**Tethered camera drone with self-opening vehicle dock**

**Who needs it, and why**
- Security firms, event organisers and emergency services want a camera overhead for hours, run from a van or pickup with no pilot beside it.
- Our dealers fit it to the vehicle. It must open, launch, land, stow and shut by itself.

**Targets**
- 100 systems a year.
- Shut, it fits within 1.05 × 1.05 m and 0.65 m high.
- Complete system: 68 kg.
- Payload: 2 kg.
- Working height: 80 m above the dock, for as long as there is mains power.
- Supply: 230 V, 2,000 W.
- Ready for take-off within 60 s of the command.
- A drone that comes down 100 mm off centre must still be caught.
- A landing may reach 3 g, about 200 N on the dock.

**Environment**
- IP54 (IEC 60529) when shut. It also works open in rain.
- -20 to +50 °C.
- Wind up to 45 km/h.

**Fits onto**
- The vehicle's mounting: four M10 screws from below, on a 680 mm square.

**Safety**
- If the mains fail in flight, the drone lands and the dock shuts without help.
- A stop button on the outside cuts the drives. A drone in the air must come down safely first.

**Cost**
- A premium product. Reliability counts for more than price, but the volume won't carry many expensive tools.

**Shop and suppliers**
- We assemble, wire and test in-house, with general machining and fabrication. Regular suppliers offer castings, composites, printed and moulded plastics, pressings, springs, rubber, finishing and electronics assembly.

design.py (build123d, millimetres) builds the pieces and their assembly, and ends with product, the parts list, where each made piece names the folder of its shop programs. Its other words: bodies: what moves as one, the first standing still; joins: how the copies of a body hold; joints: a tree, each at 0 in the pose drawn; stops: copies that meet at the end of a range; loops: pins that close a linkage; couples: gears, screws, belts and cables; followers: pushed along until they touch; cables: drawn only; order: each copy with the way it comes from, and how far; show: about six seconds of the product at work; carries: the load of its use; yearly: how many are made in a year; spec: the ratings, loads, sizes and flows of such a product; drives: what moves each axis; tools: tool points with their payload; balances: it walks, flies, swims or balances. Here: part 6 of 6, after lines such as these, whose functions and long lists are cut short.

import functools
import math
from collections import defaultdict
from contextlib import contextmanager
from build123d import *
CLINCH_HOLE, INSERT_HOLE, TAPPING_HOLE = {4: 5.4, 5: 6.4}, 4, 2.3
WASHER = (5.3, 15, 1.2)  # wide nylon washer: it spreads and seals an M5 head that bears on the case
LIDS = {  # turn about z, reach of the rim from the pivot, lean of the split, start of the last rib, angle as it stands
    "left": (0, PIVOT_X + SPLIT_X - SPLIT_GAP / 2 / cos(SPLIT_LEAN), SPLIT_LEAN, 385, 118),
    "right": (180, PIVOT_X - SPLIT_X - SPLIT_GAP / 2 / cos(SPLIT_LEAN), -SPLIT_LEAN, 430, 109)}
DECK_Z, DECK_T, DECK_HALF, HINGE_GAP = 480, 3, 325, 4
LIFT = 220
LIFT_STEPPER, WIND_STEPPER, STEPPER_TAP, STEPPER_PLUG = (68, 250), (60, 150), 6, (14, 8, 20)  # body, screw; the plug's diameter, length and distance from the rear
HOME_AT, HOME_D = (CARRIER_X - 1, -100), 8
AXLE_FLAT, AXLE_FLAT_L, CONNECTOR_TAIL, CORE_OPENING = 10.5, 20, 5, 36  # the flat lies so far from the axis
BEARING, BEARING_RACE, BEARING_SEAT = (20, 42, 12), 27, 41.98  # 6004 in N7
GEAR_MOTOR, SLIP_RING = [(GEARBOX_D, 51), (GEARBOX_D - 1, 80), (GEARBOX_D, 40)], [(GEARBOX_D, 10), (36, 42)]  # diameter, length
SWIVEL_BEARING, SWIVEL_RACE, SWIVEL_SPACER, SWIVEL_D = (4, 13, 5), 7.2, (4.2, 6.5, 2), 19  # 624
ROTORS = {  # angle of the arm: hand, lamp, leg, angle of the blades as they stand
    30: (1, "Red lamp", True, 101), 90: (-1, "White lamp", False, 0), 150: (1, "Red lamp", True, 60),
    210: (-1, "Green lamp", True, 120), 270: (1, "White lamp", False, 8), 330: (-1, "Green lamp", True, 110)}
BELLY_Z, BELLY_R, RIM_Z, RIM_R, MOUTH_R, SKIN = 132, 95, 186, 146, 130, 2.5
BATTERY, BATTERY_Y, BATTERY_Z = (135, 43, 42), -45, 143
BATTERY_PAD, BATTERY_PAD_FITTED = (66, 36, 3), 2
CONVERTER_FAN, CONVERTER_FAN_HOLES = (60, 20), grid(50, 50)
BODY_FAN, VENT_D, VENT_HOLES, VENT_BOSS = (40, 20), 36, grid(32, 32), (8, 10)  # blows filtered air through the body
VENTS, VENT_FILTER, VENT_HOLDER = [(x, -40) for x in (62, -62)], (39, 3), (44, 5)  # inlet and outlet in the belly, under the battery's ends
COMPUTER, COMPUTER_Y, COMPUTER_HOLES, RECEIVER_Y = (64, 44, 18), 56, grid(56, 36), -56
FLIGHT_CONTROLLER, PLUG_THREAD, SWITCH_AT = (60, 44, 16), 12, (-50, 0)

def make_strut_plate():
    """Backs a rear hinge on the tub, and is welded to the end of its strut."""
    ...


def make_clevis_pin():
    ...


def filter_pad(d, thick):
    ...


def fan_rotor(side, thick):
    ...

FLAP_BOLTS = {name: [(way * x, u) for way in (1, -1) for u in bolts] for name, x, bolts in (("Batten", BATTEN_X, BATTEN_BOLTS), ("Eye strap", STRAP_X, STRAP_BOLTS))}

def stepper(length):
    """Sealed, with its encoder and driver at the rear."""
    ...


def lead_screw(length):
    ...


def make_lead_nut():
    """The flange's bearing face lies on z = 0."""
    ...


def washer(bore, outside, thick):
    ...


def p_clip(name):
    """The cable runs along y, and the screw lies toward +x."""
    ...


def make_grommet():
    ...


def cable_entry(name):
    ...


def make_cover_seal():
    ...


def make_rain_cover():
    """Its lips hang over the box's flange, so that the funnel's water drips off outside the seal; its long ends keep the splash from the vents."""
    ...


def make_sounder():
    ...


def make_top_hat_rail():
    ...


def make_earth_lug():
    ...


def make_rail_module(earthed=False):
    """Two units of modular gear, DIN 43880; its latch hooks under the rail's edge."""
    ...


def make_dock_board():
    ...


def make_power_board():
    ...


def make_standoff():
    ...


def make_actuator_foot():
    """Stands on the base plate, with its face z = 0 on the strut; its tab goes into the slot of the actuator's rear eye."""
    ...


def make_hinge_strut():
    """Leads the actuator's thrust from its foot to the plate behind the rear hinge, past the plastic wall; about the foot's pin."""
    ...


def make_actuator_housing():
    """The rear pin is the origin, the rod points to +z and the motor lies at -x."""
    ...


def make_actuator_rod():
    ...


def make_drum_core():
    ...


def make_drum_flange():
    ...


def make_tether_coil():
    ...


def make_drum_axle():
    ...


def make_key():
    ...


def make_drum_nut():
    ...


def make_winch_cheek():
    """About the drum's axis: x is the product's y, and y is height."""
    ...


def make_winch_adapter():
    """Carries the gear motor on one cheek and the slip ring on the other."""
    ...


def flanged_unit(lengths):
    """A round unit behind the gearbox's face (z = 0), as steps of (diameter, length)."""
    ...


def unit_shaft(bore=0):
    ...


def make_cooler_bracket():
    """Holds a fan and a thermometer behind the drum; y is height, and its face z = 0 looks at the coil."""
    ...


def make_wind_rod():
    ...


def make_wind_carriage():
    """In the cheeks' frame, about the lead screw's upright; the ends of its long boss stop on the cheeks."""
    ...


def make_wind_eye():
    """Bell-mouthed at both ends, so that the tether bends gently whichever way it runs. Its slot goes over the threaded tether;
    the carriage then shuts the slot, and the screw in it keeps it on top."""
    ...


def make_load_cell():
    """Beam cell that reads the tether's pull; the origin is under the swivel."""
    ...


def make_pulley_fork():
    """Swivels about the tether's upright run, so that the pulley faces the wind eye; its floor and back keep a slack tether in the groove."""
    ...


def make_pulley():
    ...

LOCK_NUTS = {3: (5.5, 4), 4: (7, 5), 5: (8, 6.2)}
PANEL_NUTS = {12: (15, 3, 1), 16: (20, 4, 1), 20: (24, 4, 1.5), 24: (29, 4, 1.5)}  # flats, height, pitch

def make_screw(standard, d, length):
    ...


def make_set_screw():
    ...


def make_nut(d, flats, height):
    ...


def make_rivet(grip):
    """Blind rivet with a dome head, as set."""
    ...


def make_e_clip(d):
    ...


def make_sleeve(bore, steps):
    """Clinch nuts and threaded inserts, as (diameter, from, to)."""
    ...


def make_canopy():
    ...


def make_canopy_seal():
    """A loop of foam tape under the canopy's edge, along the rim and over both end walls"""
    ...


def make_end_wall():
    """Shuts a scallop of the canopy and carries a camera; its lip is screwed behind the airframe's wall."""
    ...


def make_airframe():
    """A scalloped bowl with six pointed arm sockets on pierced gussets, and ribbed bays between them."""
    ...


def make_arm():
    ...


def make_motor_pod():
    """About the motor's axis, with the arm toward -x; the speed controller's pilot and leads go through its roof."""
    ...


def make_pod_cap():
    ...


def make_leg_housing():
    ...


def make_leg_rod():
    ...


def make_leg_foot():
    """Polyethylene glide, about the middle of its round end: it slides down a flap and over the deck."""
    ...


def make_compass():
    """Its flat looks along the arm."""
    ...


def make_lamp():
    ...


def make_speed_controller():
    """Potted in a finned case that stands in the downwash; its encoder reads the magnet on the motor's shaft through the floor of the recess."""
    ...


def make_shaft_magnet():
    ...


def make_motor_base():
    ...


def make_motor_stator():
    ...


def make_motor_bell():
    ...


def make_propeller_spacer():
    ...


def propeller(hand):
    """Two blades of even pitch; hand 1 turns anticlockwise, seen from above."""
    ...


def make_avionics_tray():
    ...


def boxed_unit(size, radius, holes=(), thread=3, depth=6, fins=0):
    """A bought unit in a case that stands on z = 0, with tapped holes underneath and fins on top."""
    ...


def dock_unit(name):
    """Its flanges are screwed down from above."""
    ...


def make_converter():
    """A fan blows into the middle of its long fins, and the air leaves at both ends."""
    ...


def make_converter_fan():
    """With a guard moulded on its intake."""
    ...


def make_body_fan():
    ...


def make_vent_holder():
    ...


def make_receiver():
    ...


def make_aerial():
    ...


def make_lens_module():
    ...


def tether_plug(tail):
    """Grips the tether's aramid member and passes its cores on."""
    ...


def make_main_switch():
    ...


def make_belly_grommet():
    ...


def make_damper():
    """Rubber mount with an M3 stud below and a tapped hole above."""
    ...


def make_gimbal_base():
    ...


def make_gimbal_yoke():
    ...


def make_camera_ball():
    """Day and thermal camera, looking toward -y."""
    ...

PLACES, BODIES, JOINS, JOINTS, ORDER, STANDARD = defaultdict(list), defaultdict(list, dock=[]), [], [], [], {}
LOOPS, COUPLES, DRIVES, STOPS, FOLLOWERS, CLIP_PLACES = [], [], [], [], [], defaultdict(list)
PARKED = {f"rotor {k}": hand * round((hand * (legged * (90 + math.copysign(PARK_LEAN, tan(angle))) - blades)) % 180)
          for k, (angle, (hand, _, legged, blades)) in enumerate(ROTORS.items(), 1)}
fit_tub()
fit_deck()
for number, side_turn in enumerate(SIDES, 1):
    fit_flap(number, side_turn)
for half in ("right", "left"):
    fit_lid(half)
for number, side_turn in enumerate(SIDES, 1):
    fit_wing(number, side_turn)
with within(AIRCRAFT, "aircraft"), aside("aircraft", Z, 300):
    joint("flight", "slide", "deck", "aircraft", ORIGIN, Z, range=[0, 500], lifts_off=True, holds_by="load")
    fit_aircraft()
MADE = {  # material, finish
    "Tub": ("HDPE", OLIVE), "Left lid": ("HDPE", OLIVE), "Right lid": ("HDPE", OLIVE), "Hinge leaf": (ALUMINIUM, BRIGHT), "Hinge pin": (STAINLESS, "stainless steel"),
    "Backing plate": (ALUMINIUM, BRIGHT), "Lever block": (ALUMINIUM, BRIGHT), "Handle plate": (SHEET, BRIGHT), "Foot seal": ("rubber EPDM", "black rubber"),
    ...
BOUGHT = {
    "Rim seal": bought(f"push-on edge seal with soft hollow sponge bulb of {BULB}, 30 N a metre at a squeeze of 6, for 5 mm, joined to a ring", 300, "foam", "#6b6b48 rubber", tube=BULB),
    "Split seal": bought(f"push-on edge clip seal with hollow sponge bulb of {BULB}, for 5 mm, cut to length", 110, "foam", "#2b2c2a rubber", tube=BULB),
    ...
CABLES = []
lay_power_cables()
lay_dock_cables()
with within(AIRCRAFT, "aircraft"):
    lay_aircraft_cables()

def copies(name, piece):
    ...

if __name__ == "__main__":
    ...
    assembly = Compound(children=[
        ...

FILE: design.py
        *copies("Front cable entry", cable_entry("Front cable entry")),  # Front cable entry
        *copies("Sounder", make_sounder()),  # Sounder
        *copies("Cover seal", make_cover_seal()),  # Cover seal
        *copies("Rain cover", make_rain_cover()),  # Rain cover
        *copies("Top-hat rail", make_top_hat_rail()),  # Top-hat rail
        *copies("Earth lug", make_earth_lug()),  # Earth lug
        *copies("Cable clip", p_clip("Cable clip")),  # Cable clip
        *copies("Twin clip", p_clip("Twin clip")),  # Twin clip
        *copies("Loom clip", p_clip("Loom clip")),  # Loom clip
        *copies("Surge arrester", make_rail_module(earthed=True)),  # Surge arrester
        *copies("Tether arrester", make_rail_module(earthed=True)),  # Tether arrester
        *copies("Contactor", make_rail_module()),  # Contactor
        *copies("Tether supply", dock_unit("Tether supply")),  # Tether supply
        *copies("Drive supply", dock_unit("Drive supply")),  # Drive supply
        *copies("Backup battery", dock_unit("Backup battery")),  # Backup battery
        *copies("Dock computer", dock_unit("Dock computer")),  # Dock computer
        *copies("Line modem", dock_unit("Line modem")),  # Line modem
        *copies("Dock board", make_dock_board()),  # Dock board
        *copies("Standoff", make_standoff()),  # Standoff
        *copies("Actuator foot", make_actuator_foot()),  # Actuator foot
        *copies("Hinge strut", make_hinge_strut()),  # Hinge strut
        *copies("Strut plate", make_strut_plate()),  # Strut plate
        *copies("Actuator", make_actuator_housing()),  # Actuator
        *copies("Actuator rod", make_actuator_rod()),  # Actuator rod
        *copies("Clevis pin", make_clevis_pin()),  # Clevis pin
        *copies("Drum axle", make_drum_axle()),  # Drum axle
        *copies("Drum key", make_key()),  # Drum key
        *copies("Drum core", make_drum_core()),  # Drum core
        *copies("Drum flange", make_drum_flange()),  # Drum flange
        *copies("Drum nut", make_drum_nut()),  # Drum nut
        *copies("Drum connector", tether_plug(CONNECTOR_TAIL)),  # Drum connector
        *copies("Cooler bracket", make_cooler_bracket()),  # Cooler bracket
        *copies("Drum thermometer", make_lens_module()),  # Drum thermometer
        *copies("Grommet", make_grommet()),  # Grommet
        *copies("Tether", make_tether_coil()),  # Tether
        *copies("Bearing inner ring", washer(BEARING[0], BEARING_RACE, BEARING[2])),  # Bearing inner ring
        *copies("Bearing outer ring", washer(BEARING_RACE + 0.04, *BEARING[1:])),  # Bearing outer ring
        *copies("Winch cheek", make_winch_cheek()),  # Winch cheek
        *copies("Winch adapter", make_winch_adapter()),  # Winch adapter
        *copies("Winch motor", flanged_unit(GEAR_MOTOR)),  # Winch motor
        *copies("Winch motor shaft", unit_shaft()),  # Winch motor shaft
        *copies("Slip ring", flanged_unit(SLIP_RING)),  # Slip ring
        *copies("Slip ring shaft", unit_shaft(4)),  # Slip ring shaft
        *copies("Wind rod", make_wind_rod()),  # Wind rod
        *copies("Wind carriage", make_wind_carriage()),  # Wind carriage
        *copies("Wind eye", make_wind_eye()),  # Wind eye
        *copies("Wind motor", stepper(WIND_STEPPER[0])),  # Wind motor
        *copies("Wind screw", lead_screw(WIND_STEPPER[1])),  # Wind screw
        *copies("Wind nut", make_lead_nut()),  # Wind nut
        *copies("Load cell", make_load_cell()),  # Load cell

        *copies("Spacer ring", washer(*SWIVEL_SPACER)),  # Spacer ring
        *copies("Swivel inner ring", washer(SWIVEL_BEARING[0], SWIVEL_RACE, SWIVEL_BEARING[2])),  # Swivel inner ring
        *copies("Swivel outer ring", washer(SWIVEL_RACE + 0.04, *SWIVEL_BEARING[1:])),  # Swivel outer ring
        *copies("Pulley fork", make_pulley_fork()),  # Pulley fork
        *copies("Pulley", make_pulley()),  # Pulley
        *copies("Airframe", make_airframe()),  # Airframe
        *copies("End wall", make_end_wall()),  # End wall
        *copies("Canopy seal", make_canopy_seal()),  # Canopy seal
        *copies("Canopy", make_canopy()),  # Canopy
        *copies("Arm", make_arm()),  # Arm
        *copies("Motor pod", make_motor_pod()),  # Motor pod
        *copies("Pod cap", make_pod_cap()),  # Pod cap
        *copies("Leg housing", make_leg_housing()),  # Leg housing
        *copies("Leg rod", make_leg_rod()),  # Leg rod
        *copies("Leg foot", make_leg_foot()),  # Leg foot
        *copies("Compass", make_compass()),  # Compass
        *copies("Red lamp", make_lamp()),  # Red lamp
        *copies("Green lamp", make_lamp()),  # Green lamp
        *copies("White lamp", make_lamp()),  # White lamp
        *copies("Speed controller", make_speed_controller()),  # Speed controller
        *copies("Shaft magnet", make_shaft_magnet()),  # Shaft magnet
        *copies("Motor base", make_motor_base()),  # Motor base
        *copies("Motor stator", make_motor_stator()),  # Motor stator
        *copies("Motor bell", make_motor_bell()),  # Motor bell
        *copies("Propeller spacer", make_propeller_spacer()),  # Propeller spacer
        *copies("Left-turning propeller", propeller(1)),  # Left-turning propeller
        *copies("Right-turning propeller", propeller(-1)),  # Right-turning propeller
        *copies("Avionics tray", make_avionics_tray()),  # Avionics tray
        *copies("Power board", make_power_board()),  # Power board
        *copies("Battery", boxed_unit(BATTERY, 4)),  # Battery
        *copies("Battery pad", boxed_unit(BATTERY_PAD, 3)),  # Battery pad
        *copies("Converter", make_converter()),  # Converter
        *copies("Converter fan", make_converter_fan()),  # Converter fan
        *copies("Converter fan rotor", fan_rotor(*CONVERTER_FAN)),  # Converter fan rotor
        *copies("Body fan", make_body_fan()),  # Body fan
        *copies("Body fan rotor", fan_rotor(*BODY_FAN)),  # Body fan rotor
        *copies("Vent filter", filter_pad(*VENT_FILTER)),  # Vent filter
        *copies("Vent holder", make_vent_holder()),  # Vent holder
        *copies("Main switch", make_main_switch()),  # Main switch
        *copies("Belly grommet", make_belly_grommet()),  # Belly grommet
        *copies("Flight controller", boxed_unit(FLIGHT_CONTROLLER, 4)),  # Flight controller
        *copies("Companion computer", boxed_unit(COMPUTER, 3, COMPUTER_HOLES, fins=8)),  # Companion computer
        *copies("Satellite receiver", make_receiver()),  # Satellite receiver
        *copies("Aerial", make_aerial()),  # Aerial
        *copies("Pilot camera", make_lens_module()),  # Pilot camera
        *copies("Landing camera", make_lens_module()),  # Landing camera
        *copies("Tether plug", tether_plug(11)),  # Tether plug
        *copies("Damper", make_damper()),  # Damper
        *copies("Gimbal base", make_gimbal_base()),  # Gimbal base
        *copies("Gimbal yoke", make_gimbal_yoke()),  # Gimbal yoke
        *copies("Camera ball", make_camera_ball()),  # Camera ball
        *copies("Sealing washer M5", washer(*WASHER)),  # Sealing washer M5
        *copies("Thin nut M8", make_nut(HOME_D, 13, 4)),  # Thin nut M8
        *copies("Set screw M5x5", make_set_screw()),  # Set screw M5x5
        *copies("Clinch nut M4", make_sleeve(4, [(CLINCH_HOLE[4], -0.9, 0), (7.9, 0, 2)])),  # Clinch nut M4
        *copies("Clinch nut M5", make_sleeve(5, [(CLINCH_HOLE[5], -0.9, 0), (8.7, 0, 2)])),  # Clinch nut M5
        *copies("Insert M3x6", make_sleeve(3, [(INSERT_HOLE, -6, 0)])),  # Insert M3x6
        *copies("Button screw M3x6", make_screw("ISO7380", 3, 6)),  # Button screw M3x6
        *copies("Button screw M4x8", make_screw("ISO7380", 4, 8)),  # Button screw M4x8
        *copies("Button screw M4x12", make_screw("ISO7380", 4, 12)),  # Button screw M4x12
        *copies("Button screw M4x16", make_screw("ISO7380", 4, 16)),  # Button screw M4x16
        *copies("Button screw M4x20", make_screw("ISO7380", 4, 20)),  # Button screw M4x20
        *copies("Button screw M4x25", make_screw("ISO7380", 4, 25)),  # Button screw M4x25
        *copies("Button screw M4x30", make_screw("ISO7380", 4, 30)),  # Button screw M4x30
        *copies("Button screw M5x12", make_screw("ISO7380", 5, 12)),  # Button screw M5x12
        *copies("Button screw M5x16", make_screw("ISO7380", 5, 16)),  # Button screw M5x16
        *copies("Cap screw M3x8", make_screw("ISO4762", 3, 8)),  # Cap screw M3x8
        *copies("Cap screw M3x10", make_screw("ISO4762", 3, 10)),  # Cap screw M3x10
        *copies("Cap screw M3x16", make_screw("ISO4762", 3, 16)),  # Cap screw M3x16
        *copies("Cap screw M3x18", make_screw("ISO4762", 3, 18)),  # Cap screw M3x18
        *copies("Cap screw M3x20", make_screw("ISO4762", 3, 20)),  # Cap screw M3x20
        *copies("Cap screw M3x30", make_screw("ISO4762", 3, 30)),  # Cap screw M3x30
        *copies("Cap screw M4x6", make_screw("ISO4762", 4, 6)),  # Cap screw M4x6
        *copies("Cap screw M4x8", make_screw("ISO4762", 4, 8)),  # Cap screw M4x8
        *copies("Cap screw M4x12", make_screw("ISO4762", 4, 12)),  # Cap screw M4x12
        *copies("Cap screw M4x16", make_screw("ISO4762", 4, 16)),  # Cap screw M4x16
        *copies("Cap screw M4x20", make_screw("ISO4762", 4, 20)),  # Cap screw M4x20
        *copies("Cap screw M4x25", make_screw("ISO4762", 4, 25)),  # Cap screw M4x25
        *copies("Cap screw M4x40", make_screw("ISO4762", 4, 40)),  # Cap screw M4x40
        *copies("Cap screw M4x45", make_screw("ISO4762", 4, 45)),  # Cap screw M4x45
        *copies("Cap screw M4x65", make_screw("ISO4762", 4, 65)),  # Cap screw M4x65
        *copies("Cap screw M5x12", make_screw("ISO4762", 5, 12)),  # Cap screw M5x12
        *copies("Cap screw M5x16", make_screw("ISO4762", 5, 16)),  # Cap screw M5x16
        *copies("Cap screw M6x12", make_screw("ISO4762", 6, 12)),  # Cap screw M6x12
        *copies("Cap screw M6x16", make_screw("ISO4762", 6, 16)),  # Cap screw M6x16
        *copies("Cap screw M6x20", make_screw("ISO4762", 6, 20)),  # Cap screw M6x20
        *copies("Cap screw M6x25", make_screw("ISO4762", 6, 25)),  # Cap screw M6x25
        *copies("Cap screw M10x25", make_screw("ISO4762", 10, 25)),  # Cap screw M10x25
        *copies("Countersunk screw M4x10", make_screw("ISO10642", 4, 10)),  # Countersunk screw M4x10
        *copies("Countersunk screw M4x12", make_screw("ISO10642", 4, 12)),  # Countersunk screw M4x12
        *copies("Countersunk screw M4x16", make_screw("ISO10642", 4, 16)),  # Countersunk screw M4x16
        *copies("E-clip 5", make_e_clip(6)),  # E-clip 5
        *copies("E-clip 7", make_e_clip(8)),  # E-clip 7
        *copies("E-clip 8", make_e_clip(10)),  # E-clip 8
        *copies("Lock nut M3", make_nut(3, *LOCK_NUTS[3])),  # Lock nut M3
        *copies("Lock nut M4", make_nut(4, *LOCK_NUTS[4])),  # Lock nut M4
        *copies("Lock nut M5", make_nut(5, *LOCK_NUTS[5])),  # Lock nut M5
        *copies("Panel nut M12", make_nut(12, *PANEL_NUTS[12][:2])),  # Panel nut M12
        *copies("Panel nut M16", make_nut(16, *PANEL_NUTS[16][:2])),  # Panel nut M16
        *copies("Panel nut M20", make_nut(20, *PANEL_NUTS[20][:2])),  # Panel nut M20
        *copies("Panel nut M24", make_nut(24, *PANEL_NUTS[24][:2])),  # Panel nut M24
        *copies("Rivet for 3.5 mm", make_rivet(3.5)),  # Rivet for 3.5 mm
        *copies("Rivet for 4 mm", make_rivet(4)),  # Rivet for 4 mm
        *copies("Rivet for 4.5 mm", make_rivet(4.5)),  # Rivet for 4.5 mm
        *copies("Rivet for 7 mm", make_rivet(7)),  # Rivet for 7 mm
        *copies("Tapping screw 2.9x9.5", make_screw("TAPPING", 2.9, 9.5)),  # Tapping screw 2.9x9.5
        *copies("Tapping screw 2.9x13", make_screw("TAPPING", 2.9, 13)),  # Tapping screw 2.9x13
    ])

SPIN = {name: 360 * math.copysign(1, ROTORS[angle][0]) for name, angle in zip(PARKED, ROTORS)}
PIECES = {**{name: {"folder": name.lower().replace(" ", "_"), "material": material, "finish": finish} for name, (material, finish) in MADE.items()}, **BOUGHT, **STANDARD}
product = {
    "name": "Tethered six-rotor camera aircraft in its self-opening dock",
    "yearly": 100,
    "pieces": PIECES, "bodies": BODIES, "joins": JOINS, "joints": JOINTS, "loops": LOOPS, "couples": COUPLES, "stops": STOPS, "drives": DRIVES, "order": ORDER,
    "followers": FOLLOWERS, "cables": CABLES,
    "balances": True,
    "tools": [{"on": "Airframe-1", "at": [0, 0, DECK_Z + BELLY_Z], "payload_kg": 2}],
    "carries": [{"on": ["Deck-1"], "newtons": 200}],  # a landing at 3 g
    "show": [
        {"light": True, "seconds": 0.2},
        {"move": {**{name: 4 * turn for name, turn in SPIN.items()}, "flight": 450, "drum": -290, "level wind": 3, "camera pan": 100, "camera tilt": -60}, "seconds": 2},
        {"move": {**{name: 7 * turn + PARKED[name] for name, turn in SPIN.items()}, "flight": 0, "drum": 0, "level wind": 0, "camera pan": 0, "camera tilt": 0}, "seconds": 1.5},
        {"move": {"lift": -LIFT}, "seconds": 1.6},
        {"move": {"right lid": LIDS["right"][4]}, "seconds": 0.8},
        {"move": {"left lid": LIDS["left"][4]}, "seconds": 0.8}],
    "spec": {"grams": 68000, "volts": 230, "watts": 2000, "ip": 54, "mates": [["Foot-1", "M10"]]},
}
